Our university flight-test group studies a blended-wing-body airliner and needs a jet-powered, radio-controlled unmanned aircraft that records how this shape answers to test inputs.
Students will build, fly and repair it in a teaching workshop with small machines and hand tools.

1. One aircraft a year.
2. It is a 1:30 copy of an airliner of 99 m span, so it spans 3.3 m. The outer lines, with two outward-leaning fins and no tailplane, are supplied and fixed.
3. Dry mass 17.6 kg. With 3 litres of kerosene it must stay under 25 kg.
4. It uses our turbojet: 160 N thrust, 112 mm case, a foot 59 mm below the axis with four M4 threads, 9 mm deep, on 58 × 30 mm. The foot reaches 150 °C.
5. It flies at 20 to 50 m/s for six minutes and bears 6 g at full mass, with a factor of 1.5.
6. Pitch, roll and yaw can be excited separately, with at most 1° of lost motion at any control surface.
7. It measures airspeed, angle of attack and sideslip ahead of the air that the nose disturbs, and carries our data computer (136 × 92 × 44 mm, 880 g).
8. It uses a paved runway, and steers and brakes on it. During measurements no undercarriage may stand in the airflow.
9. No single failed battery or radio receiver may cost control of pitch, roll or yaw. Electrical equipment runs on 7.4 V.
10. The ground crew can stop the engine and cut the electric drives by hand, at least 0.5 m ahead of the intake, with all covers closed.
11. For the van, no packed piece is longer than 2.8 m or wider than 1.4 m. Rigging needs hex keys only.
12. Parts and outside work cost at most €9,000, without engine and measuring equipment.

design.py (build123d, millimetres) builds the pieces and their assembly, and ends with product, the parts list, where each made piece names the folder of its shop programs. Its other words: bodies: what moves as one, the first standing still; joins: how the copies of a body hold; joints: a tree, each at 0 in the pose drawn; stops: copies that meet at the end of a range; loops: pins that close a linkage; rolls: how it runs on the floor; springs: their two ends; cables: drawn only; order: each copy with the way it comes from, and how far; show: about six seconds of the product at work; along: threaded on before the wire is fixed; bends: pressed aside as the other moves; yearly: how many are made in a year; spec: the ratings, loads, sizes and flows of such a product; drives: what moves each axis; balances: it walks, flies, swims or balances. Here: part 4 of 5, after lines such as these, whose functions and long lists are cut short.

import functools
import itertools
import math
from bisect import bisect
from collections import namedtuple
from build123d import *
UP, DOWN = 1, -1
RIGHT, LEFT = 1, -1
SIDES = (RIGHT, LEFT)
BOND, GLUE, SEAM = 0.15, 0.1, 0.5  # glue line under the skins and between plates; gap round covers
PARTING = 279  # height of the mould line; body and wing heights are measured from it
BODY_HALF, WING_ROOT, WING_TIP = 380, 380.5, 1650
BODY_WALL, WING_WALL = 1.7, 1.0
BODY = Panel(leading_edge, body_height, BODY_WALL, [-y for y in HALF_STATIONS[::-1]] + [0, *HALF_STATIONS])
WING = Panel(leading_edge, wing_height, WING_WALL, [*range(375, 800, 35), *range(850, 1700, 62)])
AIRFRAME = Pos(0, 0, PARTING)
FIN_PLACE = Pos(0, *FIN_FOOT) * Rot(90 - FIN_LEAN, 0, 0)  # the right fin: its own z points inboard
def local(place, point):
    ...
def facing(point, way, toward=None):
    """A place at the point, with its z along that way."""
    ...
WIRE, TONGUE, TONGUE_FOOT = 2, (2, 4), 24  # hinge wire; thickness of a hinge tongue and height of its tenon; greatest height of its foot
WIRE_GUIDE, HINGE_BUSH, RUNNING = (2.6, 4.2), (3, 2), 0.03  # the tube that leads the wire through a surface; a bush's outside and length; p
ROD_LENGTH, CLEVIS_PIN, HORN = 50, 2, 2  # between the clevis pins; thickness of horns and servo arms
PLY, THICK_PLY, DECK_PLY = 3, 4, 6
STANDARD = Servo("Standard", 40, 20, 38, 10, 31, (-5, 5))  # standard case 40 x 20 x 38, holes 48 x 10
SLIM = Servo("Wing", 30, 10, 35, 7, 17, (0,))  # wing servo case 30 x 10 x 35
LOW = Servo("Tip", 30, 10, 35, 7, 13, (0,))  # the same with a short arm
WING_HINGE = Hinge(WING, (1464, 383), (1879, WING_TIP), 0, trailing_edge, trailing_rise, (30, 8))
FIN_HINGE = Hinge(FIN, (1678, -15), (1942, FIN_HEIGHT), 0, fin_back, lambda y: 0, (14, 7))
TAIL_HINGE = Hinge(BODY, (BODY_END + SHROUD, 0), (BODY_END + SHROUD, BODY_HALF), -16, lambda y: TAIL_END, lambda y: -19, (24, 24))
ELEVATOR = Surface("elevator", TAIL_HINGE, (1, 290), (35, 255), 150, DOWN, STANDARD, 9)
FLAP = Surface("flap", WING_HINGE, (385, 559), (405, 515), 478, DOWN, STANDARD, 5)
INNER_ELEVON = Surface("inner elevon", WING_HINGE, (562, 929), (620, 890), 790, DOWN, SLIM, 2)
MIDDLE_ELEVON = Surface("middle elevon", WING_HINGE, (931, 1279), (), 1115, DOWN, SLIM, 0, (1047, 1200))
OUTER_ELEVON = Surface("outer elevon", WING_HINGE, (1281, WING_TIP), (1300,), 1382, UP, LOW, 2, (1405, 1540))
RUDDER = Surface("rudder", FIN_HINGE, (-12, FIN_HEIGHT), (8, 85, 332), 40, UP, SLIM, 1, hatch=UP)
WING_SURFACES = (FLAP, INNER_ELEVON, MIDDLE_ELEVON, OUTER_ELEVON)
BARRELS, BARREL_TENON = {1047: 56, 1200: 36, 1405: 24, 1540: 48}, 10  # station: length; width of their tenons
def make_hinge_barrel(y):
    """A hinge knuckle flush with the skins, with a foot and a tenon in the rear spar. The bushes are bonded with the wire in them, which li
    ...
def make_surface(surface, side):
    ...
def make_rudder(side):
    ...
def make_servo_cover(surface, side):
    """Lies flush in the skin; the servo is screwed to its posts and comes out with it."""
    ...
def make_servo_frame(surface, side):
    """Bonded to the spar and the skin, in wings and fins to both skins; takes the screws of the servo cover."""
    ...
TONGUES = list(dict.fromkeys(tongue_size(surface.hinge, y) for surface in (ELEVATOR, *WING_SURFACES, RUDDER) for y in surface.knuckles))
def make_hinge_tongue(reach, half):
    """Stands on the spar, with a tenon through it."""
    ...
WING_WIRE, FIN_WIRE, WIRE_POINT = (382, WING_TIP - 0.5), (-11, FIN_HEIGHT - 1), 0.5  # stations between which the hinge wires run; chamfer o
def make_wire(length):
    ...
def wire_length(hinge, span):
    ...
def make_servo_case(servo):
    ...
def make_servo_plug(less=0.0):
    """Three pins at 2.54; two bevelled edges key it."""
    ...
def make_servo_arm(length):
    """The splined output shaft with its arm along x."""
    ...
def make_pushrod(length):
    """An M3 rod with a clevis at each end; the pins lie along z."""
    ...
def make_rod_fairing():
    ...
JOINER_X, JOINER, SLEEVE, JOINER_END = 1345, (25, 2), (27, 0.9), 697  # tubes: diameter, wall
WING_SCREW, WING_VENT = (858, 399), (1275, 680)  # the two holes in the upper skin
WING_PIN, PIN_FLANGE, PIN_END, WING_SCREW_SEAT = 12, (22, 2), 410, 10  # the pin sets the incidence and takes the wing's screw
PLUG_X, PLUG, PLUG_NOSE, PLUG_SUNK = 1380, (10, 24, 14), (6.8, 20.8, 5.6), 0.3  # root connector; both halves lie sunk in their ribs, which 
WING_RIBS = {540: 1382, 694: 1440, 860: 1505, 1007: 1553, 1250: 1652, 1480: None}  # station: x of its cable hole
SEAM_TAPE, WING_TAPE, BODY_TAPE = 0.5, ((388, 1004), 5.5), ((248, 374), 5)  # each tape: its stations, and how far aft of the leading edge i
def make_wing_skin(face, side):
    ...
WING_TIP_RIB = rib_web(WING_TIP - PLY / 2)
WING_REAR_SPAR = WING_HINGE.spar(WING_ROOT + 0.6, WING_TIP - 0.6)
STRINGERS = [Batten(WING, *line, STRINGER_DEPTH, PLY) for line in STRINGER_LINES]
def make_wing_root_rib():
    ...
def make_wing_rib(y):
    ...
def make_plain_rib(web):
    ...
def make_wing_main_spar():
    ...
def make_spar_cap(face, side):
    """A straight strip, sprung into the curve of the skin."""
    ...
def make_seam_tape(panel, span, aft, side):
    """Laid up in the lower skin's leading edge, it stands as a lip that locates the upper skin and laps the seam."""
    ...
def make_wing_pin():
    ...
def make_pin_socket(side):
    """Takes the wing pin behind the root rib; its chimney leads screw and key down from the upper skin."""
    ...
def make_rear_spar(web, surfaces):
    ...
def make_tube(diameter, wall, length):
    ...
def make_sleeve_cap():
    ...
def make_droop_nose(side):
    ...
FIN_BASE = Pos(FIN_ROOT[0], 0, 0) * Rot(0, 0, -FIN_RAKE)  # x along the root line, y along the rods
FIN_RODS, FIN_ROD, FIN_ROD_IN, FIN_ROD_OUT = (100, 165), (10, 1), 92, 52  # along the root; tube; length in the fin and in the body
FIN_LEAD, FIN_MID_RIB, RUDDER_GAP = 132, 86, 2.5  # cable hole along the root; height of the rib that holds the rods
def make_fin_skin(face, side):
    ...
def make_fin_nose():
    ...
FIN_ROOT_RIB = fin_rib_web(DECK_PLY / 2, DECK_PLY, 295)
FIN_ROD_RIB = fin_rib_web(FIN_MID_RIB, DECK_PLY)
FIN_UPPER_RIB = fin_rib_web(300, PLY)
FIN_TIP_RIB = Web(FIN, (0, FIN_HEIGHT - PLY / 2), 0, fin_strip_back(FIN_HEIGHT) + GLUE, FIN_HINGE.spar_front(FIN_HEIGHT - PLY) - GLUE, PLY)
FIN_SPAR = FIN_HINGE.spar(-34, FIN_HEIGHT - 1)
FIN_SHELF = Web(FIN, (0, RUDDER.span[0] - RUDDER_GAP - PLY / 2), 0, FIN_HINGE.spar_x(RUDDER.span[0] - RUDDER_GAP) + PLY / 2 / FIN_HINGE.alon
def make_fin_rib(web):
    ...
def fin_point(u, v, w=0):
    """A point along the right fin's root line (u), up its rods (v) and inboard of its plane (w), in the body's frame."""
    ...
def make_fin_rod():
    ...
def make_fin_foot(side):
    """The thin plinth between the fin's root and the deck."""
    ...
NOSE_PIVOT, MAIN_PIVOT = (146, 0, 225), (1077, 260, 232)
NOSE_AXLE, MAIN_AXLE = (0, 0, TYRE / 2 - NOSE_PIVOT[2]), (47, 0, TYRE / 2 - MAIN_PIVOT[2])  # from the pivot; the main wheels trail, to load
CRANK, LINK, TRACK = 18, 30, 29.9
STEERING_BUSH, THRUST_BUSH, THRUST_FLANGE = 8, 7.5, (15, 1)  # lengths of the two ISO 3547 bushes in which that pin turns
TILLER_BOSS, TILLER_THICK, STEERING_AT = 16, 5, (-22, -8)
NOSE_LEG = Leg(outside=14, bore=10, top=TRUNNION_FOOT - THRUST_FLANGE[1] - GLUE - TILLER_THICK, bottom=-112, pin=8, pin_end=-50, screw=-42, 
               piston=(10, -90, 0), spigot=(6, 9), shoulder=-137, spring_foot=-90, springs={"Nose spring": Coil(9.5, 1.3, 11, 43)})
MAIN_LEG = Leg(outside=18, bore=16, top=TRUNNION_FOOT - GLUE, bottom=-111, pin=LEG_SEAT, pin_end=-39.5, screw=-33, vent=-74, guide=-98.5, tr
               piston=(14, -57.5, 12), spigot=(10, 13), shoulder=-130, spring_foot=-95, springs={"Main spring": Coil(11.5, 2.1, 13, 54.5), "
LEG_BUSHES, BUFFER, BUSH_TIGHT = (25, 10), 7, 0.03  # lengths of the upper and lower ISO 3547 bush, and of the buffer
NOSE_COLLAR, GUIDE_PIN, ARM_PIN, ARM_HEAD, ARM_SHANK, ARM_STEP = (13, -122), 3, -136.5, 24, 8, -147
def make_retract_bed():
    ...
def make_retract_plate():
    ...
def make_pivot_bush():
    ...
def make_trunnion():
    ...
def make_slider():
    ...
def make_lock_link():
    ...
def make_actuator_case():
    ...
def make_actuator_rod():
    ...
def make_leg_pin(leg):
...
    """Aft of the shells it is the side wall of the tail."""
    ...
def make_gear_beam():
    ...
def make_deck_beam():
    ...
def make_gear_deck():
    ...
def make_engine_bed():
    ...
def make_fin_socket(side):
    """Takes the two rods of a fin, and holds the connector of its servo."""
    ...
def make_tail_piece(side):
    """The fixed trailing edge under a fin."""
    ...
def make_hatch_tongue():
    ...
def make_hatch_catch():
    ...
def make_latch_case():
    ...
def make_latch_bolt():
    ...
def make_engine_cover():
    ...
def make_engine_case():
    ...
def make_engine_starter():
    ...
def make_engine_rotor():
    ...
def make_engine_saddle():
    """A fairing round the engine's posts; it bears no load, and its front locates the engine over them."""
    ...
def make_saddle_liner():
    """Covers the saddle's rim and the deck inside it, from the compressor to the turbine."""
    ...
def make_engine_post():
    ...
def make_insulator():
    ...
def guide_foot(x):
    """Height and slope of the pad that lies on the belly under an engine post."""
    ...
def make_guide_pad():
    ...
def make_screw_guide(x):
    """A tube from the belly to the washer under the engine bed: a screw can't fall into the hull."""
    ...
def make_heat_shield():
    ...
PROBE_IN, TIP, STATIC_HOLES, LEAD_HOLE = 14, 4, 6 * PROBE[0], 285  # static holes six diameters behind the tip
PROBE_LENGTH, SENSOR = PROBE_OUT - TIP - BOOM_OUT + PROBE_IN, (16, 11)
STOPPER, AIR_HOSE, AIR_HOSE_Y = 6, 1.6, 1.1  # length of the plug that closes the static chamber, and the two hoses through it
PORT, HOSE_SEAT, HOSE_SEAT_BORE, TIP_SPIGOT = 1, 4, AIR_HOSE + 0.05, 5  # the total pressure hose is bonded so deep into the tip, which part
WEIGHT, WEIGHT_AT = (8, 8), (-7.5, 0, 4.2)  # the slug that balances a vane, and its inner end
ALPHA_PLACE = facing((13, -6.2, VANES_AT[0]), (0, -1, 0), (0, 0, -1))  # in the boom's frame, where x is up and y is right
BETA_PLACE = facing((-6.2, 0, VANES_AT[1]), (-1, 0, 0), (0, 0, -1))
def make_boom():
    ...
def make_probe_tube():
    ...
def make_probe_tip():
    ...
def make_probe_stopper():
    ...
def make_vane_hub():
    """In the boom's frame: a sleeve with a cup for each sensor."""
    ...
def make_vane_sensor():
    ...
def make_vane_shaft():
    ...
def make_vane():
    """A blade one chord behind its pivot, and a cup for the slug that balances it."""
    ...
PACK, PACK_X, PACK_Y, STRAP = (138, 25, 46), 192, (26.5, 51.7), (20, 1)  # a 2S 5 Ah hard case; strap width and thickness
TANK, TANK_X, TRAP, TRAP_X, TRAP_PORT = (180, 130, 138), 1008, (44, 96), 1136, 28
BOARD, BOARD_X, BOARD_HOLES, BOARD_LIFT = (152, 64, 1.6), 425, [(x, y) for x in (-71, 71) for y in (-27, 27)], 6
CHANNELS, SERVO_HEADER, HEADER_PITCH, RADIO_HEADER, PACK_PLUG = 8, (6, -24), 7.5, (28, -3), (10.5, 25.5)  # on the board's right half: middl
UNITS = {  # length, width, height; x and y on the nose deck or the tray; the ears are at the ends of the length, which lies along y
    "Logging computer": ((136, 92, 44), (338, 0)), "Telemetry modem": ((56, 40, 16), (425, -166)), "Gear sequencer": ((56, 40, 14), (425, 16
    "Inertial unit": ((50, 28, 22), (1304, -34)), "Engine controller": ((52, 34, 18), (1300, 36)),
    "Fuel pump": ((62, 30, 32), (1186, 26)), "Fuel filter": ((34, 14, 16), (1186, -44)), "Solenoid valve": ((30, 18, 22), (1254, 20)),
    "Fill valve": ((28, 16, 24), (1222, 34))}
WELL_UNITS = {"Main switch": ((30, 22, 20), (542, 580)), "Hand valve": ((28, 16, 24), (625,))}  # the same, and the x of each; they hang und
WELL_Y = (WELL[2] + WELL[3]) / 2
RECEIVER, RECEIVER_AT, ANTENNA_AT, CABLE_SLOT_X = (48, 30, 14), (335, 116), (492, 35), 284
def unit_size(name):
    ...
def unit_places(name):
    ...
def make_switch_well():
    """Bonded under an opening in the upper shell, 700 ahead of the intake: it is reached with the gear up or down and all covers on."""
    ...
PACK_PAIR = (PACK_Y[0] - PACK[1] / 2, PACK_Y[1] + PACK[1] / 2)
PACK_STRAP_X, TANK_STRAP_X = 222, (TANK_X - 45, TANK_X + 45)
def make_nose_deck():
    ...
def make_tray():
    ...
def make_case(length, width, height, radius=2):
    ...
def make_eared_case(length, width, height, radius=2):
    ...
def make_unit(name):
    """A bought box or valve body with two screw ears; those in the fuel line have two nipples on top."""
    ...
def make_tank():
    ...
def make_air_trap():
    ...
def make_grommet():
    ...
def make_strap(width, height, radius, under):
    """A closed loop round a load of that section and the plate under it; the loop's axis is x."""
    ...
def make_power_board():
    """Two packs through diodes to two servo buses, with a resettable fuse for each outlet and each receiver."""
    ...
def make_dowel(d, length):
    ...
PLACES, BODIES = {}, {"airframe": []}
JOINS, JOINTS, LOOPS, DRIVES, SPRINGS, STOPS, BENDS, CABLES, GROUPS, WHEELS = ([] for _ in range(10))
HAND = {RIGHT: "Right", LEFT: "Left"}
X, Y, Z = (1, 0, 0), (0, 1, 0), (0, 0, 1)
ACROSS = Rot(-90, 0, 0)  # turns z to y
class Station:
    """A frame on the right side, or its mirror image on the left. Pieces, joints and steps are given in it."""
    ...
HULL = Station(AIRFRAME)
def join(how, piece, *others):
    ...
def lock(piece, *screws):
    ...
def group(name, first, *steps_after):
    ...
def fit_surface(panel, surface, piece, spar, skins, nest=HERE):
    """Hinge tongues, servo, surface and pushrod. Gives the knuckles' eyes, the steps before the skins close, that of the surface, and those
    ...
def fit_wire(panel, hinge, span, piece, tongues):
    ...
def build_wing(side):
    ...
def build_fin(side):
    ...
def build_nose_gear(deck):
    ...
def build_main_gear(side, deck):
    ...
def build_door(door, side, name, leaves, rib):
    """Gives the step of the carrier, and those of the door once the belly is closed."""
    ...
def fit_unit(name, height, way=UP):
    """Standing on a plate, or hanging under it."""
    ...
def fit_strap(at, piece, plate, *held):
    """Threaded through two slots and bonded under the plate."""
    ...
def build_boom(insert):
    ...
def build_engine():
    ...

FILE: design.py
def build_aircraft():
    below, ahead, outboard = (0, 0, -1), (-1, 0, 0), Y
    halves = {side: Station(AIRFRAME, side) for side in SIDES}
    lower, upper, cover, hatch, cap = (HULL.put(piece) for piece in ("Lower shell", "Upper shell", "Nose cover", "Top hatch", "Nose cap"))
    frames = {name: (HULL * web.place).put(f"{name.capitalize()} frame") for name, web in FRAMES.items()}
    keels, gear_ribs, root_ribs, beams = ({side: (half * web.place).put(piece, flat=True) for side, half in halves.items()} for web, piece in (
        (KEEL_RIB, "Keel rib"), (GEAR_RIB, "Gear rib"), (ROOT_RIB, "Body root rib"), (GEAR_BEAM, "Gear beam")))
    tray, bed, nose_deck = ((HULL * Pos(0, 0, z + thickness / 2)).put(piece) for z, thickness, piece in (
        (TRAY_Z, DECK_PLY, "Tray"), (ENGINE_BED_Z, DECK_PLY, "Engine bed"), (NOSE_DECK_Z, DECK_PLY, "Nose deck")))
    engine_posts, engine_washers, insulators = ([(HULL * Pos(*at, ENGINE_BED_Z + z)).put(piece) for at in ENGINE_POSTS] for piece, z in (
        ("Engine post", DECK_PLY), ("Engine washer", -1), ("Engine insulator", DECK_PLY + ENGINE_POST_LENGTH)))
    guides = [(HULL * Pos(x, y, 0)).put(("Front screw guide", "Rear screw guide")[GUIDE_X.index(x)]) for x, y in ENGINE_POSTS]
    pads = [(HULL * Pos(x, y, guide_foot(x)[0]) * Rot(0, -guide_foot(x)[1], 0) * Pos(0, 0, -PLY / 2 - GLUE)).put("Guide pad") for x, y in ENGINE_POSTS]
    for guide, pad in zip(guides, pads):
        join("glue", guide, pad)
    tapes = [half.put(f"{HAND[side]} body seam tape") for side, half in halves.items()]
    sleeve = (HULL * Pos(JOINER_X, -BODY_HALF, 0) * ACROSS).put("Body sleeve")
    joiner = (HULL * Pos(JOINER_X, 0.5 - JOINER_END, 0) * ACROSS).put("Wing joiner")
    cap_insert = (HULL * Pos(BOOM_SCREW_X, 0, 13)).put("Insert")
    inner_frames = [frames[name] for name in FRAMES if name != "nose"]
    for shell in (lower, upper):
        join("glue", shell, *inner_frames, *keels.values(), *gear_ribs.values(), *root_ribs.values(), *beams.values(), *tapes)
    join("glue", lower, upper, *pads, frames["nose"], nose_deck, cap)
    join("glue", frames["nose"], cap, nose_deck)
    join("glue", frames["cover"], nose_deck)
    join("glue", bed, frames["engine"], *guides, *engine_posts, *engine_washers)
    join("press", cap, cap_insert)
    join("glue", sleeve, *keels.values(), *gear_ribs.values(), *root_ribs.values())

    # the frame, in a jig
    nose_gear, wheels = build_nose_gear(nose_deck)
    nose_carrier, doors = build_door(NOSE_DOOR, LEFT, "nose", ["Nose front door", "Nose door"], keels[RIGHT])
    engine_bed = group("engine bed", bed, HULL.step(engine_posts, Z, 10), HULL.step(engine_washers, below, 10), HULL.step(guides, below, 10), HULL.step(pads, below, 10))
    order = [{"put": [keels[RIGHT]]}, HULL.step([tray, engine_bed], (0, -1, 0), 20), HULL.step(keels[LEFT], (0, -1, 0), 20),
             HULL.step(inner_frames[:-1], Z, 260), HULL.step(frames["rear"], X, 20), HULL.step(frames["nose"], ahead, 20), HULL.step(list(gear_ribs.values()), below, 240),
             nose_carrier, HULL.step(nose_gear, Z, 300)]
    tails, fins, wings, elevator_tongues, elevator_steps = [], [], [], [], []
    for side, half in halves.items():
        hand, name = HAND[side], HAND[side].lower()
        deck = (half * Pos(0, 0, GEAR_DECK_Z + DECK_PLY / 2)).put("Gear deck", flat=True)
        socket, plug, tail = half.put(f"{hand} fin socket"), (half * Pos(PLUG_X, BODY_HALF - PLUG_SUNK, 0) * ACROSS).put("Root socket"), half.put(f"{hand} tail piece")
        deck_beam = (half * Pos(GEAR_DECK_END - THICK_PLY / 2, 0, GEAR_DECK_Z + DECK_PLY) * Rot(90, 90, 0)).put("Deck beam", flat=True)
        fin_base = Station(FIN_PLACE * FIN_BASE, side)
        outlet = (fin_base * Pos(FIN_LEAD, -FIN_PLUG_OUT - FIN_PLUG[1] - GLUE, 0) * ACROSS).put("Rudder socket")
        clamps = [half * Pos(fin_screw(u)) * ACROSS for u in FIN_RODS]
        nuts = [(at * Pos(0, 0, FIN_NUT_AT - FIN_NUT[2])).put("Fin nut") for at in clamps]
        screws = [(at * Pos(0, 0, FIN_SCREW - FIN_SCREW_PAST)).put("Fin set screw") for at in clamps]
        pin = (half * facing((WING_SCREW[0], ROOT_FACE, 0), Y, Z)).put("Wing pin")
        join("glue", keels[side], tray, bed, nose_deck, *frames.values())
        join("glue", gear_ribs[side], deck, beams[side], *(frames[key] for key in FRAMES if crossing(GEAR_RIB, key)))
        join("glue", root_ribs[side], deck, beams[side], socket, plug, tail, pin, *(frames[key] for key in ("hatch", "spar", "engine", "rear")))
        join("glue", deck, beams[side], deck_beam)
        join("glue", deck_beam, gear_ribs[side], root_ribs[side])
        join("glue", tail, lower, upper)
        join("glue", socket, lower, upper, outlet, *nuts)
        for nut, screw in zip(nuts, screws):
            lock(nut, screw)
        gear, wheel = build_main_gear(side, deck)
        carrier, door = build_door(MAIN_DOOR, side, name, [f"{hand} main door"], gear_ribs[side])
        tongues, inside, leaf, link = fit_surface(half, ELEVATOR, f"{hand} elevator", frames["rear"], [lower])
        order += [carrier, half.step(beams[side], outboard, 220), half.step(gear, outboard, 230), half.step(deck_beam, Z, 100), half.step(root_ribs[side], outboard, 20), half.step(plug, outboard, 20),
                  half.step(pin, (0, -1, 0), 40), half.step(group(name + " fin socket", socket, half.step(nuts, X, 15), fin_base.step(outlet, Y, 30)), Z, 100), *inside]
        wing, wing_screw = build_wing(side), (half * Pos(*WING_SCREW, WING_SCREW_SEAT)).put("Wing screw")
        lock(pin, wing_screw)
        wings += [half.step(wing, outboard, 340), half.step(wing_screw, Z, 60)]
        fins += [build_fin(side), half.step(screws, outboard, 60)]
        tails.append(half.step(tail, Z, 60))
        wheels, doors, elevator_tongues, elevator_steps = wheels + wheel, doors + door, elevator_tongues + tongues, [leaf, *elevator_steps, *link]
    vent_seat = HULL * BODY.tangent(*VENT_AT, DOWN, -GLUE) * Rot(180, 0, 0)
    vent = vent_seat.put("Vent nipple")
    join("glue", lower, vent)
    order += [HULL.step(sleeve, Y, 770), HULL.step(group("lower shell", lower, HULL.step(tapes, Z, 60)), below, 290), vent_seat.step(vent, below, 20), *tails, *doors]

    # equipment
    for name, (_, (x, _)) in UNITS.items():
        order += fit_unit(name, DECK_TOP if x < COVER_END else TRAY_TOP)
    wall = HULL * facing((NOSE_WALL[1], 0, AIR_DATA_Z), X, Y)
    order += [wall.step(wall.put("Air data unit"), Z, 20), wall.step([(wall * Pos(way * (AIR_DATA[0] / 2 + EAR_HOLE), 0, EAR)).put("Unit screw") for way in SIDES], Z, 12)]
    for half in halves.values():
        packs = [(half * Pos(PACK_X, y, DECK_TOP)).put("Battery") for y in PACK_Y]
        receiver = (half * Pos(*RECEIVER_AT, DECK_TOP)).put("Receiver")
        blocks = []
        for x in COVER_SCREWS:
            at = cover_screw_place(x) * Pos(0, 0, -BODY_WALL)
            out = Plane(at).z_dir
            blocks.append((half * facing((at.position.X, at.position.Y, COVER_SCREW_Z), Z, (out.X, out.Y, 0))).put("Cover end block" if x == COVER_SCREWS[-1] else "Cover block"))
        join("glue", nose_deck, receiver, *blocks)
        order += [*(HULL.step(pack, Z, 60) for pack in packs), HULL.step([receiver, *blocks], Z, 30),
                  fit_strap(half * Pos(PACK_STRAP_X, sum(PACK_PAIR) / 2, DECK_TOP), "Battery strap", nose_deck, *packs)]
    tank, trap = (HULL * Pos(TANK_X, 0, TRAY_TOP)).put("Fuel tank"), (HULL * Pos(TRAP_X, 0, TRAY_TOP) * Rot(0, 0, 90)).put("Air trap")
    board_at = HULL * Pos(BOARD_X, 0, DECK_TOP) * Rot(0, 0, 90)
    posts = [(board_at * Pos(x, y, 0)).put("Board spacer") for x, y in BOARD_HOLES]
    board = (board_at * Pos(0, 0, BOARD_LIFT)).put("Power board")
    screws = [(board_at * Pos(x, y, BOARD_LIFT + BOARD[2])).put("Board screw") for x, y in BOARD_HOLES]
    order += [HULL.step([tank, trap], Z, 210), *(fit_strap(HULL * Pos(x, 0, TRAY_TOP), "Tank strap", tray, tank) for x in TANK_STRAP_X),
              fit_strap(HULL * Pos(TRAP_X, 0, TRAY_TOP) * Rot(0, 0, 90), "Trap strap", tray, trap), HULL.step(posts, Z, 12), HULL.step(board, Z, 30), HULL.step(screws, Z, 18)]

    # the deck closes; then tail, nose, fins, engine, wings and wheels
    latches, catches = [], []
    for side, half in halves.items():
        at, name = half * BODY.tangent(LATCH_X, LATCH_Y, UP, UNDER_SKIN), HAND[side].lower() + " latch"
        case, bolt = at.put("Hatch latch"), at.put("Hatch latch bolt", name)
        catches.append((half * BODY.tangent(CATCH_X, LATCH_Y, UP, UNDER_SKIN)).put("Hatch catch"))
        join("glue", upper, case)
        at.joint(name, "slide", "airframe", name, X, range=[0, LATCH_STROKE], holds_by=[case, bolt])
        latches.append(at.step([case, bolt], X, 6.5, [0, 0, -30]))
    antenna = (HULL * BODY.tangent(*ANTENNA_AT, UP, UNDER_SKIN) * Rot(180, 0, 0)).put("Satellite receiver")
    tongue, shield = (HULL * TONGUE_PLACE).put("Hatch tongue"), HULL.put("Heat shield")
    hose_seat = HULL * BODY.tangent(*HOSE_HOLE, UP, -GLUE)
    grommet, saddle, liner, well = hose_seat.put("Grommet"), HULL.put("Engine saddle"), HULL.put("Saddle liner"), HULL.put("Switch well")
    stop_panel = group("switch well", well, *(step for name in WELL_UNITS for step in fit_unit(name, WELL_FLOOR, DOWN)))
    join("glue", upper, antenna, shield, saddle, well)
    join("glue", saddle, liner)
    spine = (HULL * HATCH_SPINE.place).put("Hatch spine")
    latch_beams, side_beams = ([(half * beam.place).put(piece, flat=True) for half in halves.values()] for beam, piece in ((HATCH_LATCH_BEAM, "Hatch latch beam"), (HATCH_SIDE_BEAM, "Hatch side beam")))
    cross_beams = [(HULL * beam.place).put(f"Hatch cross beam {k}") for k, beam in enumerate(HATCH_CROSS_BEAMS, 1)]
    long_beams = [spine, *latch_beams, *side_beams]
    join("glue", hatch, tongue, *catches, *long_beams, *cross_beams)
    for piece, beam in zip((tongue, *catches), long_beams):
        join("glue", beam, piece)
    for beam in cross_beams:
        join("glue", beam, *long_beams)
    front = HULL.point((HATCH[0][0], 0, BODY.z(HATCH[0][0], 0, UP)))
    framed = group("top hatch", hatch, *(HULL.step(pieces, below, 25) for pieces in ([tongue, *catches], long_beams, cross_beams)))
    lid = {"put": [framed], "turn": {"at": front, "axis": [0, -1, 0], "angle": 9}, "path": [[16, 0, 0], [0, 0, 40]]}
    deck = group("upper shell", upper, lid, *latches, HULL.step([antenna, stop_panel], below, 60), HULL.step([shield, saddle], Z, 10), HULL.step(liner, Z, 20), hose_seat.step(grommet, Z, 8))
    order += [HULL.step(deck, Z, 160), HULL.step(insulators, Z, 30), *elevator_steps[:2],
              fit_wire(HULL, TAIL_HINGE, (-BODY_HALF, BODY_HALF), "Elevator hinge wire", elevator_tongues), *elevator_steps[2:],
              HULL.step(group("nose cap", cap, HULL.step(cap_insert, Z, 10)), ahead, 70), *build_boom(cap_insert), *fins, *build_engine(), HULL.step(joiner, Y, 1090), *wings, *wheels,
              HULL.step(cover, Z, 130)]
    for half in halves.values():
        for x, piece in zip(COVER_SCREWS, ("Cover front screw", "Cover rear screw", "Cover rear screw")):
            at = half * cover_screw_place(x)
            order.append(at.step(at.put(piece), Z, 14))
    return GROUPS + order


ORDER = build_aircraft()


# ---------------------------------------------------------------- cables and hoses, in the frame of the mould line
LANE_Z, BOARD_TOP = 22, DECK_TOP + BOARD_LIFT + BOARD[2]
LEAD, CORE, HOSE = 1.6, 2.6, 4  # thickness of a flat lead with three cores of 0.5 mm2; a 2.5 mm2 silicone core; a fuel hose
CROSSED, SLACK = (FLAP, MIDDLE_ELEVON), 45  # the surfaces that hang on the other side's bus and receiver; depth of the loop that lets a servo come out on its lead


def cable(d, finish, corners, side=RIGHT, bodies=()):
    """Straight between its corners and bent round each of them; bodies carry the last corners."""
    points, half = [Vector(p) for p in corners], Station(AIRFRAME, side)
    owners, through = ["airframe"] * (len(points) - len(bodies)) + list(bodies), []
    for k, (a, b) in enumerate(zip(points, points[1:])):
        way, ends = (b - a).normalized(), (k > 0, k < len(points) - 2)
        bend = min(4 * d + 3, (b - a).length / max(sum(ends), 1))
        marks = [(owners[k], a + way * bend * ends[0]), (owners[k + 1], b - way * bend * ends[1])]
        if (marks[1][1] - marks[0][1]).length < 1:
            marks = marks[1:] if ends[0] else marks[:1]
        through += [[owner, half.point(tuple(p)), half.way(tuple(way))] for owner, p in marks]
    CABLES.append({"d": d, "finish": finish, "through": through})


def two_cores(corners, apart, d=CORE):
    for way, colour in zip(SIDES, ("red", "black")):
        cable(d, colour + " rubber", [Vector(p) + Vector(apart) * way / 2 for p in corners])


def unit_top(name, dx=0, dy=0, above=0):
    (_, _, height), (x, y) = UNITS[name]
    return Vector(x + dx, y + dy, (DECK_TOP if x < COVER_END else TRAY_TOP) + height + above)


def on_board(at, side=RIGHT):
    return Vector(BOARD_X - at[1], side * at[0], BOARD_TOP)


def header(channel, side=RIGHT):
    return on_board((SERVO_HEADER[0] + channel * HEADER_PITCH, SERVO_HEADER[1]), side)


def raised(point, z):
    return Vector(point.X, point.Y, z)


def arch(start, end, z):
    return [start, raised(start, z), raised(end, z), end]


def down_the_lane(start, rise, y, x):
    """Up from a plug, out to the lane through the frames, and aft."""
    return [start, raised(start, rise), (start.X, y, rise), (COVER_END + 60, y, LANE_Z), (x, y, LANE_Z)]


def into_servo(place, servo, round_frame=False):
    x, _, z = servo.lead
    corners = [(x - 10, 0, 0), (x - 10, 0, z)] if round_frame else [(x - 9, 0, z)]
    return [local(place, p) for p in (*corners, servo.lead)]


def service_loop(start, ahead, aside):
    """A hairpin to one side of the lead's way."""
    start, ahead, aside = Vector(start), Vector(ahead).normalized() * 11, Vector(aside).normalized() * SLACK
    return [start, start + aside, start + aside + ahead, start + ahead]


def lay_surface_leads(side):
    socket_back, plug_back = BODY_HALF - PLUG_SUNK - PLUG[2], WING_ROOT + PLUG_SUNK + PLUG[2]
    for channel, surface in enumerate((ELEVATOR, RUDDER, *WING_SURFACES)):
        y, z, spread, crossed = 112 + 4 * channel, 5 * (channel - 3.5), 3 * (3.5 - channel), surface in CROSSED
        lane = down_the_lane(header(channel, LEFT if crossed else RIGHT), 46 + 2 * channel + side if crossed else 42 - 3 * channel, y, PLUG_X + 28 - 4 * channel)
        if surface is ELEVATOR:
            lane += [(1470, y, -10), *service_loop((1510, y, -20), X, Y), *into_servo(surface.servo_place, surface.servo)]
        elif surface is RUDDER:
            fin = AIRFRAME.inverse() * FIN_PLACE
            lane += [(1420, 200, 10), (1470, 292, -12), (1550, 292, -15), fin_point(FIN_LEAD, -36), fin_point(FIN_LEAD, -FIN_PLUG_OUT - FIN_PLUG[1] - GLUE)]
            x, _, z = surface.servo.lead
            loop = [local(fin * surface.servo_place, p) for p in ((x - 22, 0, z), (x - 22, 0, z - SLACK), (x - 10, 0, z - SLACK), (x - 10, 0, z), surface.servo.lead)]
            cable(LEAD, "orange plastic", [fin_point(FIN_LEAD, FIN_PLUG[1] - FIN_PLUG_OUT), fin_point(FIN_LEAD, FIN_MID_RIB + 16), *loop], side)
        else:
            lane += [(lane[-1][0], 200, LANE_Z), (PLUG_X, 330, z), (PLUG_X, socket_back, z)]
            way = [(PLUG_X, plug_back, z), (PLUG_X, plug_back + 18, z)]
            way += [(x + spread, station + step, 0) for station, x in WING_RIBS.items() if station < surface.horn.position.Y for step in (-14, 14)]
            loop = service_loop(Vector(way[-1]) + Vector(0, 12, 0), Y, X)
            cable(LEAD, "orange plastic", [*way[:-1], *loop, *into_servo(surface.servo_place, surface.servo, surface.side == UP)], side)
        cable(LEAD, "orange plastic", lane, side)


def lay_gear_leads():
    for side in SIDES:
        name, (x, y, z) = HAND[side].lower(), Vector(MAIN_PIVOT) - Vector(0, 0, PARTING)
        axle, door = Vector(x, y, z) + Vector(MAIN_AXLE), MAIN_DOOR.place * door_servo_place(MAIN_DOOR)
        brake = [(x - 8, 140, 34), (x - 8, 208, 34), (x - 8, 212, z + 8), (x, y - 24, z), (x, y - 22, z - 30), (x, y - 14, z - 80), (x, y - 15, z - 148),
                 axle + Vector(-28, -6, 32), axle + Vector(12, -6, 6), axle + Vector(12, ARM_SHANK / 2, 6)]  # down the inner face of the arm into the back of the magnet
        ends = [([(1205, 148, 12), (1205, 215, 12), (1205, 230, z + TRACK), (1205, y - 7.5, z + TRACK)], ()), ([(1228, 144, 16), (1228, 201, 16), *into_servo(door, SLIM)[1:]], ()),
                (brake, [name + " trunnion"] * 2 + [name + " piston"] * 4)]
        for k, (corners, bodies) in enumerate(ends):
            start, lane = unit_top("Gear sequencer", 12 - 4 * k - 6 * (1 - side), -8), corners[0][1]
            start.Y *= side
            cable(LEAD, "black rubber", down_the_lane(start, 52 + 3 * k, lane, corners[0][0] - 40) + corners, side, bodies)
    x, _, z = Vector(NOSE_PIVOT) - Vector(0, 0, PARTING)
    door = [Vector(p.X, -p.Y, p.Z) for p in into_servo(NOSE_DOOR.place * door_servo_place(NOSE_DOOR), SLIM)]
    steering = into_servo(Pos(x, 0, z) * STEERING_SERVO, SLIM)
    for start, y, corners, bodies in ((unit_top("Gear sequencer", -14, 4), 51, door, ()), (unit_top("Gear sequencer", -14, 10), 38, [(270, 24, z + TRACK), (270, 7.5, z + TRACK)], ()),
                                      (header(6, LEFT), 30, [(x + 10, 30, -22), (x, 30, z + 4), *steering], ["nose trunnion"] * 2)):
        cable(LEAD, "black rubber", [start, raised(start, 46), (CABLE_SLOT_X, y, 46), (CABLE_SLOT_X, y, -22), *corners], RIGHT, bodies)
    cable(LEAD, "orange plastic", arch(header(6), unit_top("Gear sequencer", 16, -20), 22))


def lay_supply():
    computer, controller = lambda dx, dy: unit_top("Logging computer", dx, dy), lambda dx, dy: unit_top("Engine controller", dx, dy)
    switches, under = dict(zip(SIDES, unit_places("Main switch"))), WELL_FLOOR - unit_size("Main switch")[2]
    pole = lambda side, dx, dy: Vector(switches[side][0] + dx, WELL_Y + dy, under)
    packs = [(Vector(PACK_X + 55, side * y, DECK_TOP + PACK[2]), pole(side, -6, dy)) for side in SIDES for y, dy in zip(PACK_Y, (-7, 7))]
    loads = [(on_board(PACK_PLUG, side), pole(side, 6, -7)) for side in SIDES] + [(computer(-30, -56), pole(LEFT, 6, 10)), (unit_top("Gear sequencer", -8, 20), pole(LEFT, 6, 3))]
    for k, (start, end) in enumerate(packs + loads):  # side by side through the outer window of the cover frame
        y, z, rise = 178 + 7 * (k % 4), 18 + 8 * (k // 4), 56 + 3 * (k % 4)
        over = [raised(start, rise), (405, 150, rise)] if start.Y < 150 else [raised(start, z + 8)]
        two_cores([start, *over, (COVER_END - 18, y, z), (COVER_END + 18, y, z), (end.X - 22, end.Y, z - 24), raised(end, z - 24), end], (0, 3, 0))
    for side in SIDES:
        radio = Vector(RECEIVER_AT[0] + 16, RECEIVER_AT[1], DECK_TOP + RECEIVER[2])
        cable(4, "black rubber", [radio, raised(radio, 32), (400, 84, 32), raised(on_board(RADIO_HEADER), 32), on_board(RADIO_HEADER)], side)
    cable(LEAD, "grey plastic", arch(*(Vector(RECEIVER_AT[0] - 12, side * RECEIVER_AT[1], DECK_TOP + RECEIVER[2]) for side in SIDES), 46))  # each receiver passes its frames to the other
    start = pole(RIGHT, 6, 7)
    two_cores([start, raised(start, -14), (start.X + 30, 100, -14), (660, 100, LANE_Z), (1270, 100, LANE_Z), *arch(Vector(1270, 100, 0), controller(-8, 14), -20)[2:]], (0, 3, 0))
    cable(LEAD, "orange plastic", down_the_lane(header(7), 19, 106, 1280) + [raised(controller(2, 20), -10), controller(2, 20)])
    for name, dy in (("Fuel pump", 4), ("Solenoid valve", -10)):
        two_cores(arch(controller(-10, dy), unit_top(name), -36 if name == "Fuel pump" else -46), (0, 2, 0), LEAD)
    loom = controller(6, -6)
    cable(5, "black rubber", [loom, raised(loom, -34), (ENGINE_LOOM_HOLE[0] - 100, loom.Y, -34), (ENGINE_LOOM_HOLE[0] - 50, 0, -34), (*ENGINE_LOOM_HOLE, -28), (*ENGINE_LOOM_HOLE, ENGINE_AT[2] + ENGINE_FOOT[3])])
    cable(LEAD, "grey plastic", arch(header(7, LEFT), computer(36, -36), 50))
    cable(3, "grey plastic", arch(computer(30, -58), unit_top("Telemetry modem"), 54))
    imu, antenna = unit_top("Inertial unit"), local(BODY.tangent(*ANTENNA_AT, UP, BODY_WALL + 12), (0, 0, 0))
    cable(3, "grey plastic", down_the_lane(computer(38, -48), 58, -100, 1275) + [raised(imu, -20), imu])
    cable(3, "grey plastic", [computer(36, 30), raised(computer(36, 30), 62), raised(antenna, 62), antenna])


def lay_air_data():
    along = lambda x, y, z: local(BOOM_PLACE, (x, y, z))
    unit_x = NOSE_WALL[1] + AIR_DATA[2] / 2
    aft = lambda x, y: [along(x, y, -BOOM_IN - 9), (unit_x + 3 * x, 3 * y, 3 + x), (unit_x + 3 * x, 3 * y, AIR_DATA_Z - AIR_DATA[1] / 2)]
    total = [along(0, 0, PROBE_OUT - TIP - TIP_SPIGOT + HOSE_SEAT), along(0, 0, PROBE_OUT - 30), along(0, AIR_HOSE_Y, BOOM_OUT)]
    for side, start in zip(SIDES, (total, [along(0, -AIR_HOSE_Y, BOOM_OUT - PROBE_IN)])):
        cable(AIR_HOSE, "clear", [*start, along(0, side * AIR_HOSE_Y, BOOM_OUT - 40), along(0.9, side * AIR_HOSE_Y, BOOM_OUT - 70), *aft(0.9, side * AIR_HOSE_Y)])
    (_, width, _), (x, _) = UNITS["Logging computer"]
    cable(3, "grey plastic", [(NOSE_WALL[1] + AIR_DATA[2], 0, 30), (x - width / 2, 0, 30)])
    for y, start in ((-0.7, [local(BOOM_PLACE * ALPHA_PLACE, (SENSOR[0] / 2, 0, 9)), along(11, -15, 302), along(-3, -12, 292)]), (0.7, [local(BOOM_PLACE * BETA_PLACE, (SENSOR[0] / 2, 0, 9)), along(-15, 0, 292)])):
        cable(1.2, "red rubber", [*start, along(-8, y, LEAD_HOLE + 3), along(-1.3, y, LEAD_HOLE - 1.2), *aft(-1.3, y)])


def lay_fuel():
    port = lambda name, end: unit_top(name, 0, end * UNITS[name][0][0] / 4, 6)
    trap = lambda end: Vector(TRAP_X, TRAP_PORT * end, TRAY_TOP + TRAP[0] + 8)
    feed, vent = (Vector(TANK_X + TANK[0] / 2 + 16, y, TRAY_TOP + TANK[2] - 42) for y in (-7, 7))
    nipple = local(BODY.tangent(*VENT_AT, DOWN, -GLUE), (0, 0, -12))
    cable(5, "#c9a23a plastic", [feed, feed + Vector(22, 0, 0), raised(trap(-1), -8), trap(-1)])
    cable(5, "#c9a23a plastic", [vent, (VENT_AT[0], vent.Y, vent.Z), (VENT_AT[0], 30, 60), raised(nipple, 30), nipple])
    for start, end in ((trap(1), port("Fill valve", 1)), (port("Fill valve", -1), port("Fuel pump", 1)), (port("Fuel pump", -1), port("Fuel filter", 1))):
        cable(HOSE, "#c9a23a plastic", arch(start, end, max(start.Z, end.Z) + 20))
    ((x, y),), (length, _, height) = unit_places("Hand valve"), unit_size("Hand valve")
    for way, start, lane in ((-1, port("Fuel filter", -1), 94), (1, port("Solenoid valve", -1), 100)):  # forward to the cock in the well, and back
        end, z = Vector(x, y + way * length / 4, WELL_FLOOR - height - 6), -12 - 4 * way
        cable(HOSE, "#c9a23a plastic", [start, raised(start, z), (1180 + 8 * way, 0, z), (1180 + 8 * way, lane, z), (x + 32, lane, z), (x, end.Y - 30, z), raised(end, z), end])
    (x, y), inlet, start = HOSE_HOLE, Vector(ENGINE_AT) + Vector(0, HOSE_HOLE[1], -22), port("Solenoid valve", 1)
    cable(HOSE, "#c9a23a plastic", [start, raised(start, 10), (1300, y, LANE_Z), (x, y, LANE_Z), (x, y, 68), (inlet.X - 17, y, 69), inlet - Vector(17, 0, 0), inlet])


for hand_side in SIDES:
    lay_surface_leads(hand_side)
for lay in (lay_gear_leads, lay_supply, lay_air_data, lay_fuel):
    lay()


if __name__ == "__main__":
    assembly = Compound(children=[
        *[at * make_lower_shell() for at in PLACES["Lower shell"]],  # Lower shell
        *[at * make_upper_shell() for at in PLACES["Upper shell"]],  # Upper shell
        *[at * make_nose_cover() for at in PLACES["Nose cover"]],  # Nose cover
        *[at * make_top_hatch() for at in PLACES["Top hatch"]],  # Top hatch
        *[at * make_nose_cap() for at in PLACES["Nose cap"]],  # Nose cap
        *[at * make_wing_skin(UP, RIGHT) for at in PLACES["Right upper wing skin"]],  # Right upper wing skin
        *[at * make_wing_skin(DOWN, RIGHT) for at in PLACES["Right lower wing skin"]],  # Right lower wing skin
        *[at * make_fin_skin(UP, RIGHT) for at in PLACES["Right inner fin skin"]],  # Right inner fin skin
        *[at * make_fin_skin(DOWN, RIGHT) for at in PLACES["Right outer fin skin"]],  # Right outer fin skin
        *[at * make_droop_nose(RIGHT) for at in PLACES["Right droop nose"]],  # Right droop nose
        *[at * make_surface(ELEVATOR, RIGHT) for at in PLACES["Right elevator"]],  # Right elevator
        *[at * make_surface(FLAP, RIGHT) for at in PLACES["Right flap"]],  # Right flap
        *[at * make_surface(INNER_ELEVON, RIGHT) for at in PLACES["Right inner elevon"]],  # Right inner elevon
        *[at * make_surface(MIDDLE_ELEVON, RIGHT) for at in PLACES["Right middle elevon"]],  # Right middle elevon
        *[at * make_surface(OUTER_ELEVON, RIGHT) for at in PLACES["Right outer elevon"]],  # Right outer elevon
        *[at * make_rudder(RIGHT) for at in PLACES["Right rudder"]],  # Right rudder
        *[at * make_fin_foot(RIGHT) for at in PLACES["Right fin foot"]],  # Right fin foot
        *[at * make_tail_piece(RIGHT) for at in PLACES["Right tail piece"]],  # Right tail piece
        *[at * make_fin_socket(RIGHT) for at in PLACES["Right fin socket"]],  # Right fin socket
        *[at * make_door(MAIN_DOOR, 0, RIGHT) for at in PLACES["Right main door"]],  # Right main door
        *[at * make_door_carrier(MAIN_DOOR, RIGHT) for at in PLACES["Right door carrier"]],  # Right door carrier
        *[at * make_wing_skin(UP, LEFT) for at in PLACES["Left upper wing skin"]],  # Left upper wing skin
        *[at * make_wing_skin(DOWN, LEFT) for at in PLACES["Left lower wing skin"]],  # Left lower wing skin
        *[at * make_fin_skin(UP, LEFT) for at in PLACES["Left inner fin skin"]],  # Left inner fin skin
        *[at * make_fin_skin(DOWN, LEFT) for at in PLACES["Left outer fin skin"]],  # Left outer fin skin
        *[at * make_droop_nose(LEFT) for at in PLACES["Left droop nose"]],  # Left droop nose
        *[at * make_surface(ELEVATOR, LEFT) for at in PLACES["Left elevator"]],  # Left elevator
        *[at * make_surface(FLAP, LEFT) for at in PLACES["Left flap"]],  # Left flap
        *[at * make_surface(INNER_ELEVON, LEFT) for at in PLACES["Left inner elevon"]],  # Left inner elevon
        *[at * make_surface(MIDDLE_ELEVON, LEFT) for at in PLACES["Left middle elevon"]],  # Left middle elevon
        *[at * make_surface(OUTER_ELEVON, LEFT) for at in PLACES["Left outer elevon"]],  # Left outer elevon
        *[at * make_rudder(LEFT) for at in PLACES["Left rudder"]],  # Left rudder
        *[at * make_fin_foot(LEFT) for at in PLACES["Left fin foot"]],  # Left fin foot
        *[at * make_tail_piece(LEFT) for at in PLACES["Left tail piece"]],  # Left tail piece
        *[at * make_fin_socket(LEFT) for at in PLACES["Left fin socket"]],  # Left fin socket
        *[at * make_door(MAIN_DOOR, 0, LEFT) for at in PLACES["Left main door"]],  # Left main door
        *[at * make_door_carrier(MAIN_DOOR, LEFT) for at in PLACES["Left door carrier"]],  # Left door carrier
        *[at * make_fin_nose() for at in PLACES["Fin nose"]],  # Fin nose
        *[at * make_door(NOSE_DOOR, 0, LEFT) for at in PLACES["Nose front door"]],  # Nose front door
        *[at * make_door(NOSE_DOOR, 1, LEFT) for at in PLACES["Nose door"]],  # Nose door
        *[at * make_door_carrier(NOSE_DOOR, LEFT) for at in PLACES["Nose door carrier"]],  # Nose door carrier
        *[at * make_hinge_barrel(list(BARRELS)[0]) for at in PLACES["Hinge barrel 1"]],  # Hinge barrel 1
        *[at * make_hinge_barrel(list(BARRELS)[1]) for at in PLACES["Hinge barrel 2"]],  # Hinge barrel 2
        *[at * make_hinge_barrel(list(BARRELS)[2]) for at in PLACES["Hinge barrel 3"]],  # Hinge barrel 3
        *[at * make_hinge_barrel(list(BARRELS)[3]) for at in PLACES["Hinge barrel 4"]],  # Hinge barrel 4
        *[at * make_door_link() for at in PLACES["Door link"]],  # Door link
        *[at * make_rod_fairing() for at in PLACES["Rod fairing"]],  # Rod fairing
        *[at * make_steering_bracket() for at in PLACES["Steering bracket"]],  # Steering bracket
        *[at * make_cover_block(BLOCK_LEAN[0]) for at in PLACES["Cover block"]],  # Cover block
        *[at * make_cover_block(BLOCK_LEAN[1]) for at in PLACES["Cover end block"]],  # Cover end block
        *[at * make_hatch_catch() for at in PLACES["Hatch catch"]],  # Hatch catch
        *[at * make_engine_saddle() for at in PLACES["Engine saddle"]],  # Engine saddle
        *[at * make_switch_well() for at in PLACES["Switch well"]],  # Switch well
        *[at * make_pin_socket(RIGHT) for at in PLACES["Right pin socket"]],  # Right pin socket
        *[at * make_pin_socket(LEFT) for at in PLACES["Left pin socket"]],  # Left pin socket
        *[at * make_vane_hub() for at in PLACES["Vane hub"]],  # Vane hub
        *[at * make_vane() for at in PLACES["Vane"]],  # Vane
        *[at * make_frame("nose") for at in PLACES["Nose frame"]],  # Nose frame
        *[at * make_frame("cover") for at in PLACES["Cover frame"]],  # Cover frame
        *[at * make_frame("middle") for at in PLACES["Middle frame"]],  # Middle frame
        *[at * make_frame("hatch") for at in PLACES["Hatch frame"]],  # Hatch frame
        *[at * make_frame("spar") for at in PLACES["Spar frame"]],  # Spar frame
        *[at * make_frame("engine") for at in PLACES["Engine frame"]],  # Engine frame
        *[at * make_frame("rear") for at in PLACES["Rear frame"]],  # Rear frame
        *[at * make_keel_rib() for at in PLACES["Keel rib"]],  # Keel rib
        *[at * make_gear_rib() for at in PLACES["Gear rib"]],  # Gear rib
        *[at * make_gear_beam() for at in PLACES["Gear beam"]],  # Gear beam
        *[at * make_gear_deck() for at in PLACES["Gear deck"]],  # Gear deck
        *[at * make_nose_deck() for at in PLACES["Nose deck"]],  # Nose deck
        *[at * make_tray() for at in PLACES["Tray"]],  # Tray
        *[at * make_engine_bed() for at in PLACES["Engine bed"]],  # Engine bed
        *[at * make_hatch_tongue() for at in PLACES["Hatch tongue"]],  # Hatch tongue
        *[at * make_wing_root_rib() for at in PLACES["Wing root rib"]],  # Wing root rib
        *[at * make_wing_main_spar() for at in PLACES["Wing main spar"]],  # Wing main spar
        *[at * make_deck_beam() for at in PLACES["Deck beam"]],  # Deck beam
        *[at * make_sleeve_cap() for at in PLACES["Sleeve cap"]],  # Sleeve cap
        *[at * make_guide_pad() for at in PLACES["Guide pad"]],  # Guide pad
        *[at * make_plain_rib(STRINGERS[0]) for at in PLACES["Wing stringer 1"]],  # Wing stringer 1

        *[at * make_plain_rib(STRINGERS[1]) for at in PLACES["Wing stringer 2"]],  # Wing stringer 2
        *[at * make_plain_rib(STRINGERS[2]) for at in PLACES["Wing stringer 3"]],  # Wing stringer 3
        *[at * make_plain_rib(STRINGERS[3]) for at in PLACES["Wing stringer 4"]],  # Wing stringer 4
        *[at * make_hatch_beam(HATCH_SPINE) for at in PLACES["Hatch spine"]],  # Hatch spine
        *[at * make_hatch_beam(HATCH_LATCH_BEAM) for at in PLACES["Hatch latch beam"]],  # Hatch latch beam
        *[at * make_hatch_beam(HATCH_SIDE_BEAM) for at in PLACES["Hatch side beam"]],  # Hatch side beam
        *[at * make_hatch_cross_beam(HATCH_CROSS_BEAMS[0]) for at in PLACES["Hatch cross beam 1"]],  # Hatch cross beam 1
        *[at * make_hatch_cross_beam(HATCH_CROSS_BEAMS[1]) for at in PLACES["Hatch cross beam 2"]],  # Hatch cross beam 2
        *[at * make_body_root_rib() for at in PLACES["Body root rib"]],  # Body root rib
        *[at * make_wing_rib(list(WING_RIBS)[0]) for at in PLACES["Wing rib 1"]],  # Wing rib 1
        *[at * make_wing_rib(list(WING_RIBS)[1]) for at in PLACES["Wing rib 2"]],  # Wing rib 2
        *[at * make_wing_rib(list(WING_RIBS)[2]) for at in PLACES["Wing rib 3"]],  # Wing rib 3
        *[at * make_wing_rib(list(WING_RIBS)[3]) for at in PLACES["Wing rib 4"]],  # Wing rib 4
        *[at * make_wing_rib(list(WING_RIBS)[4]) for at in PLACES["Wing rib 5"]],  # Wing rib 5
        *[at * make_wing_rib(list(WING_RIBS)[5]) for at in PLACES["Wing rib 6"]],  # Wing rib 6
        *[at * make_plain_rib(WING_TIP_RIB) for at in PLACES["Wing tip rib"]],  # Wing tip rib
        *[at * make_rear_spar(WING_REAR_SPAR, WING_SURFACES) for at in PLACES["Wing rear spar"]],  # Wing rear spar
        *[at * make_servo_cover(ELEVATOR, RIGHT) for at in PLACES["Right elevator servo cover"]],  # Right elevator servo cover
        *[at * make_servo_frame(ELEVATOR, RIGHT) for at in PLACES["Right elevator servo frame"]],  # Right elevator servo frame
        *[at * make_servo_cover(FLAP, RIGHT) for at in PLACES["Right flap servo cover"]],  # Right flap servo cover
        *[at * make_servo_frame(FLAP, RIGHT) for at in PLACES["Right flap servo frame"]],  # Right flap servo frame
        *[at * make_servo_cover(INNER_ELEVON, RIGHT) for at in PLACES["Right inner elevon servo cover"]],  # Right inner elevon servo cover
        *[at * make_servo_frame(INNER_ELEVON, RIGHT) for at in PLACES["Right inner elevon servo frame"]],  # Right inner elevon servo frame
        *[at * make_servo_cover(MIDDLE_ELEVON, RIGHT) for at in PLACES["Right middle elevon servo cover"]],  # Right middle elevon servo cover
        *[at * make_servo_frame(MIDDLE_ELEVON, RIGHT) for at in PLACES["Right middle elevon servo frame"]],  # Right middle elevon servo frame
        *[at * make_servo_cover(OUTER_ELEVON, RIGHT) for at in PLACES["Right outer elevon servo cover"]],  # Right outer elevon servo cover
        *[at * make_servo_frame(OUTER_ELEVON, RIGHT) for at in PLACES["Right outer elevon servo frame"]],  # Right outer elevon servo frame
        *[at * make_servo_cover(RUDDER, RIGHT) for at in PLACES["Right rudder servo cover"]],  # Right rudder servo cover
        *[at * make_servo_frame(RUDDER, RIGHT) for at in PLACES["Right rudder servo frame"]],  # Right rudder servo frame
        *[at * make_servo_cover(ELEVATOR, LEFT) for at in PLACES["Left elevator servo cover"]],  # Left elevator servo cover
        *[at * make_servo_frame(ELEVATOR, LEFT) for at in PLACES["Left elevator servo frame"]],  # Left elevator servo frame
        *[at * make_servo_cover(FLAP, LEFT) for at in PLACES["Left flap servo cover"]],  # Left flap servo cover
        *[at * make_servo_frame(FLAP, LEFT) for at in PLACES["Left flap servo frame"]],  # Left flap servo frame
        *[at * make_servo_cover(INNER_ELEVON, LEFT) for at in PLACES["Left inner elevon servo cover"]],  # Left inner elevon servo cover
        *[at * make_servo_frame(INNER_ELEVON, LEFT) for at in PLACES["Left inner elevon servo frame"]],  # Left inner elevon servo frame
        *[at * make_servo_cover(MIDDLE_ELEVON, LEFT) for at in PLACES["Left middle elevon servo cover"]],  # Left middle elevon servo cover
        *[at * make_servo_frame(MIDDLE_ELEVON, LEFT) for at in PLACES["Left middle elevon servo frame"]],  # Left middle elevon servo frame
        *[at * make_servo_cover(OUTER_ELEVON, LEFT) for at in PLACES["Left outer elevon servo cover"]],  # Left outer elevon servo cover
        *[at * make_servo_frame(OUTER_ELEVON, LEFT) for at in PLACES["Left outer elevon servo frame"]],  # Left outer elevon servo frame
        *[at * make_servo_cover(RUDDER, LEFT) for at in PLACES["Left rudder servo cover"]],  # Left rudder servo cover
        *[at * make_servo_frame(RUDDER, LEFT) for at in PLACES["Left rudder servo frame"]],  # Left rudder servo frame
        *[at * make_fin_rib(FIN_ROOT_RIB) for at in PLACES["Fin root rib"]],  # Fin root rib
        *[at * make_fin_rib(FIN_ROD_RIB) for at in PLACES["Fin rod rib"]],  # Fin rod rib
        *[at * make_plain_rib(FIN_UPPER_RIB) for at in PLACES["Fin upper rib"]],  # Fin upper rib
        *[at * make_plain_rib(FIN_TIP_RIB) for at in PLACES["Fin tip rib"]],  # Fin tip rib
        *[at * make_plain_rib(FIN_SHELF) for at in PLACES["Fin shelf"]],  # Fin shelf
        *[at * make_rear_spar(FIN_SPAR, (RUDDER,)) for at in PLACES["Fin spar"]],  # Fin spar
        *[at * make_door_strip(NOSE_DOOR) for at in PLACES["Nose door strip"]],  # Nose door strip
        *[at * make_door_strip(MAIN_DOOR) for at in PLACES["Main door strip"]],  # Main door strip
        *[at * make_hinge_tongue(*TONGUES[0]) for at in PLACES["Hinge tongue 1"]],  # Hinge tongue 1
        *[at * make_hinge_tongue(*TONGUES[1]) for at in PLACES["Hinge tongue 2"]],  # Hinge tongue 2
        *[at * make_hinge_tongue(*TONGUES[2]) for at in PLACES["Hinge tongue 3"]],  # Hinge tongue 3
        *[at * make_hinge_tongue(*TONGUES[3]) for at in PLACES["Hinge tongue 4"]],  # Hinge tongue 4
        *[at * make_hinge_tongue(*TONGUES[4]) for at in PLACES["Hinge tongue 5"]],  # Hinge tongue 5
        *[at * make_hinge_tongue(*TONGUES[5]) for at in PLACES["Hinge tongue 6"]],  # Hinge tongue 6
        *[at * make_hinge_tongue(*TONGUES[6]) for at in PLACES["Hinge tongue 7"]],  # Hinge tongue 7
        *[at * make_hinge_tongue(*TONGUES[7]) for at in PLACES["Hinge tongue 8"]],  # Hinge tongue 8
        *[at * make_hinge_tongue(*TONGUES[8]) for at in PLACES["Hinge tongue 9"]],  # Hinge tongue 9
        *[at * make_door_hinge() for at in PLACES["Door hinge"]],  # Door hinge
        *[at * make_engine_post() for at in PLACES["Engine post"]],  # Engine post
        *[at * make_wing_pin() for at in PLACES["Wing pin"]],  # Wing pin
        *[at * make_tube(*SLEEVE, 2 * BODY_HALF) for at in PLACES["Body sleeve"]],  # Body sleeve
        *[at * make_tube(*SLEEVE, JOINER_END - WING_ROOT) for at in PLACES["Wing sleeve"]],  # Wing sleeve
        *[at * make_screw_guide(GUIDE_X[0]) for at in PLACES["Front screw guide"]],  # Front screw guide
        *[at * make_screw_guide(GUIDE_X[1]) for at in PLACES["Rear screw guide"]],  # Rear screw guide
        *[at * make_fin_rod() for at in PLACES["Fin rod"]],  # Fin rod
        *[at * make_wire(wire_length(WING_HINGE, WING_WIRE)) for at in PLACES["Wing hinge wire"]],  # Wing hinge wire
        *[at * make_wire(wire_length(FIN_HINGE, FIN_WIRE)) for at in PLACES["Fin hinge wire"]],  # Fin hinge wire
        *[at * make_wire(2 * BODY_HALF) for at in PLACES["Elevator hinge wire"]],  # Elevator hinge wire
        *[at * make_boom() for at in PLACES["Boom"]],  # Boom
        *[at * make_probe_tube() for at in PLACES["Probe tube"]],  # Probe tube
        *[at * make_probe_tip() for at in PLACES["Probe tip"]],  # Probe tip
        *[at * make_retract_bed() for at in PLACES["Retract bed"]],  # Retract bed
        *[at * make_retract_plate() for at in PLACES["Retract plate"]],  # Retract plate
        *[at * make_pivot_bush() for at in PLACES["Pivot bush"]],  # Pivot bush
        *[at * make_trunnion() for at in PLACES["Trunnion"]],  # Trunnion
        *[at * make_slider() for at in PLACES["Slider"]],  # Slider
        *[at * make_lock_link() for at in PLACES["Lock link"]],  # Lock link
        *[at * make_tiller() for at in PLACES["Tiller"]],  # Tiller
        *[at * make_nose_fork() for at in PLACES["Nose fork"]],  # Nose fork
        *[at * make_main_arm() for at in PLACES["Main arm"]],  # Main arm
        *[at * make_power_board() for at in PLACES["Power board"]],  # Power board
        *[at * make_hub() for at in PLACES["Wheel hub"]],  # Wheel hub
        *[at * make_ring(*SPACER_RING, SPACER) for at in PLACES["Wheel spacer"]],  # Wheel spacer
        *[at * make_leg_pin(NOSE_LEG) for at in PLACES["Nose leg pin"]],  # Nose leg pin
        *[at * make_strut(NOSE_LEG) for at in PLACES["Nose strut"]],  # Nose strut
        *[at * make_piston(NOSE_LEG) for at in PLACES["Nose piston"]],  # Nose piston
        *[at * make_leg_spring(NOSE_LEG, "Nose spring") for at in PLACES["Nose spring"]],  # Nose spring
        *[at * make_leg_pin(MAIN_LEG) for at in PLACES["Main leg pin"]],  # Main leg pin
        *[at * make_strut(MAIN_LEG) for at in PLACES["Main strut"]],  # Main strut
        *[at * make_piston(MAIN_LEG) for at in PLACES["Main piston"]],  # Main piston
        *[at * make_leg_spring(MAIN_LEG, "Main spring") for at in PLACES["Main spring"]],  # Main spring
        *[at * make_leg_spring(MAIN_LEG, "Inner spring") for at in PLACES["Inner spring"]],  # Inner spring
        *[at * make_engine_case() for at in PLACES["Engine case"]],  # Engine case
        *[at * make_engine_cover() for at in PLACES["Engine front cover"]],  # Engine front cover
        *[at * make_engine_starter() for at in PLACES["Engine starter"]],  # Engine starter
        *[at * make_engine_rotor() for at in PLACES["Engine rotor"]],  # Engine rotor
        *[at * make_servo_case(STANDARD) for at in PLACES["Standard servo"]],  # Standard servo
        *[at * make_servo_arm(STANDARD.arm) for at in PLACES["Standard servo arm"]],  # Standard servo arm
        *[at * make_servo_case(SLIM) for at in PLACES["Wing servo"]],  # Wing servo
        *[at * make_servo_arm(SLIM.arm) for at in PLACES["Wing servo arm"]],  # Wing servo arm
        *[at * make_servo_case(LOW) for at in PLACES["Tip servo"]],  # Tip servo
        *[at * make_servo_arm(LOW.arm) for at in PLACES["Tip servo arm"]],  # Tip servo arm
        *[at * make_servo_case(SLIM) for at in PLACES["Door servo"]],  # Door servo
        *[at * make_servo_arm(DOOR_ARM) for at in PLACES["Door servo arm"]],  # Door servo arm
        *[at * make_actuator_case() for at in PLACES["Retract actuator"]],  # Retract actuator
        *[at * make_actuator_rod() for at in PLACES["Retract actuator rod"]],  # Retract actuator rod
        *[at * make_pushrod(ROD_LENGTH) for at in PLACES["Pushrod"]],  # Pushrod
        *[at * make_pushrod(math.hypot(*STEERING_AT)) for at in PLACES["Steering link"]],  # Steering link
        *[at * make_tyre() for at in PLACES["Tyre"]],  # Tyre
        *[at * make_bearing_outer() for at in PLACES["Wheel bearing outer"]],  # Wheel bearing outer
        *[at * make_bearing_inner() for at in PLACES["Wheel bearing inner"]],  # Wheel bearing inner
        *[at * make_brake_magnet() for at in PLACES["Brake magnet"]],  # Brake magnet
        *[at * make_brake_disc() for at in PLACES["Brake disc"]],  # Brake disc
        *[at * make_ring(*SPACER_RING, 0.5) for at in PLACES["Axle shim"]],  # Axle shim
        *[at * make_vane_sensor() for at in PLACES["Vane sensor"]],  # Vane sensor
        *[at * make_vane_shaft() for at in PLACES["Vane shaft"]],  # Vane shaft
        *[at * make_latch_case() for at in PLACES["Hatch latch"]],  # Hatch latch
        *[at * make_latch_bolt() for at in PLACES["Hatch latch bolt"]],  # Hatch latch bolt
        *[at * make_case(*PACK) for at in PLACES["Battery"]],  # Battery
        *[at * make_unit("Logging computer") for at in PLACES["Logging computer"]],  # Logging computer
        *[at * make_unit("Telemetry modem") for at in PLACES["Telemetry modem"]],  # Telemetry modem
        *[at * make_unit("Gear sequencer") for at in PLACES["Gear sequencer"]],  # Gear sequencer
        *[at * make_unit("Main switch") for at in PLACES["Main switch"]],  # Main switch
        *[at * make_unit("Inertial unit") for at in PLACES["Inertial unit"]],  # Inertial unit
        *[at * make_unit("Engine controller") for at in PLACES["Engine controller"]],  # Engine controller
        *[at * make_unit("Fuel pump") for at in PLACES["Fuel pump"]],  # Fuel pump
        *[at * make_unit("Fuel filter") for at in PLACES["Fuel filter"]],  # Fuel filter
        *[at * make_unit("Hand valve") for at in PLACES["Hand valve"]],  # Hand valve
        *[at * make_unit("Solenoid valve") for at in PLACES["Solenoid valve"]],  # Solenoid valve
        *[at * make_unit("Fill valve") for at in PLACES["Fill valve"]],  # Fill valve
        *[at * make_eared_case(*AIR_DATA) for at in PLACES["Air data unit"]],  # Air data unit
        *[at * make_dowel(*WEIGHT) for at in PLACES["Vane weight"]],  # Vane weight
        *[at * make_probe_stopper() for at in PLACES["Probe stopper"]],  # Probe stopper
        *[at * make_grommet() for at in PLACES["Grommet"]],  # Grommet
        *[at * make_dowel(*FIN_PLUG) for at in PLACES["Rudder plug"]],  # Rudder plug
        *[at * make_dowel(*FIN_PLUG) for at in PLACES["Rudder socket"]],  # Rudder socket
        *[at * make_case(*RECEIVER) for at in PLACES["Receiver"]],  # Receiver
        *[at * make_case(40, 40, 12) for at in PLACES["Satellite receiver"]],  # Satellite receiver
        *[at * make_tank() for at in PLACES["Fuel tank"]],  # Fuel tank
        *[at * make_air_trap() for at in PLACES["Air trap"]],  # Air trap
        *[at * make_strap(PACK_PAIR[1] - PACK_PAIR[0], PACK[2], 2, DECK_PLY) for at in PLACES["Battery strap"]],  # Battery strap
        *[at * make_strap(TANK[1], TANK[2], 22, DECK_PLY) for at in PLACES["Tank strap"]],  # Tank strap
        *[at * make_strap(TRAP[0], TRAP[0], 10, DECK_PLY) for at in PLACES["Trap strap"]],  # Trap strap
        *[at * make_heat_shield() for at in PLACES["Heat shield"]],  # Heat shield
        *[at * make_tube(*JOINER, 2 * JOINER_END - 1) for at in PLACES["Wing joiner"]],  # Wing joiner
        *[at * make_saddle_liner() for at in PLACES["Saddle liner"]],  # Saddle liner
        *[at * make_insulator() for at in PLACES["Engine insulator"]],  # Engine insulator
        *[at * make_spar_cap(UP, RIGHT) for at in PLACES["Right upper spar cap"]],  # Right upper spar cap
        *[at * make_spar_cap(DOWN, RIGHT) for at in PLACES["Right lower spar cap"]],  # Right lower spar cap
        *[at * make_seam_tape(WING, *WING_TAPE, RIGHT) for at in PLACES["Right wing seam tape"]],  # Right wing seam tape
        *[at * make_seam_tape(BODY, *BODY_TAPE, RIGHT) for at in PLACES["Right body seam tape"]],  # Right body seam tape
        *[at * make_spar_cap(UP, LEFT) for at in PLACES["Left upper spar cap"]],  # Left upper spar cap
        *[at * make_spar_cap(DOWN, LEFT) for at in PLACES["Left lower spar cap"]],  # Left lower spar cap
        *[at * make_seam_tape(WING, *WING_TAPE, LEFT) for at in PLACES["Left wing seam tape"]],  # Left wing seam tape
        *[at * make_seam_tape(BODY, *BODY_TAPE, LEFT) for at in PLACES["Left body seam tape"]],  # Left body seam tape
        *[at * make_ring(WIRE + RUNNING, *HINGE_BUSH) for at in PLACES["Hinge bush"]],  # Hinge bush
        *[at * make_servo_plug() for at in PLACES["Servo plug"]],  # Servo plug
        *[at * make_lined_bush(MAIN_LEG.piston, LEG_BUSHES[0]) for at in PLACES["Upper leg bush"]],  # Upper leg bush
        *[at * make_lined_bush(MAIN_LEG.piston, LEG_BUSHES[1]) for at in PLACES["Lower leg bush"]],  # Lower leg bush
        *[at * make_lined_bush(NOSE_LEG.pin, STEERING_BUSH) for at in PLACES["Steering bush"]],  # Steering bush
        *[at * make_lined_bush(NOSE_LEG.pin, THRUST_BUSH, THRUST_FLANGE) for at in PLACES["Thrust bush"]],  # Thrust bush
        *[at * make_ring(MAIN_LEG.piston - 0.5, MAIN_LEG.outside, BUFFER) for at in PLACES["Leg buffer"]],  # Leg buffer
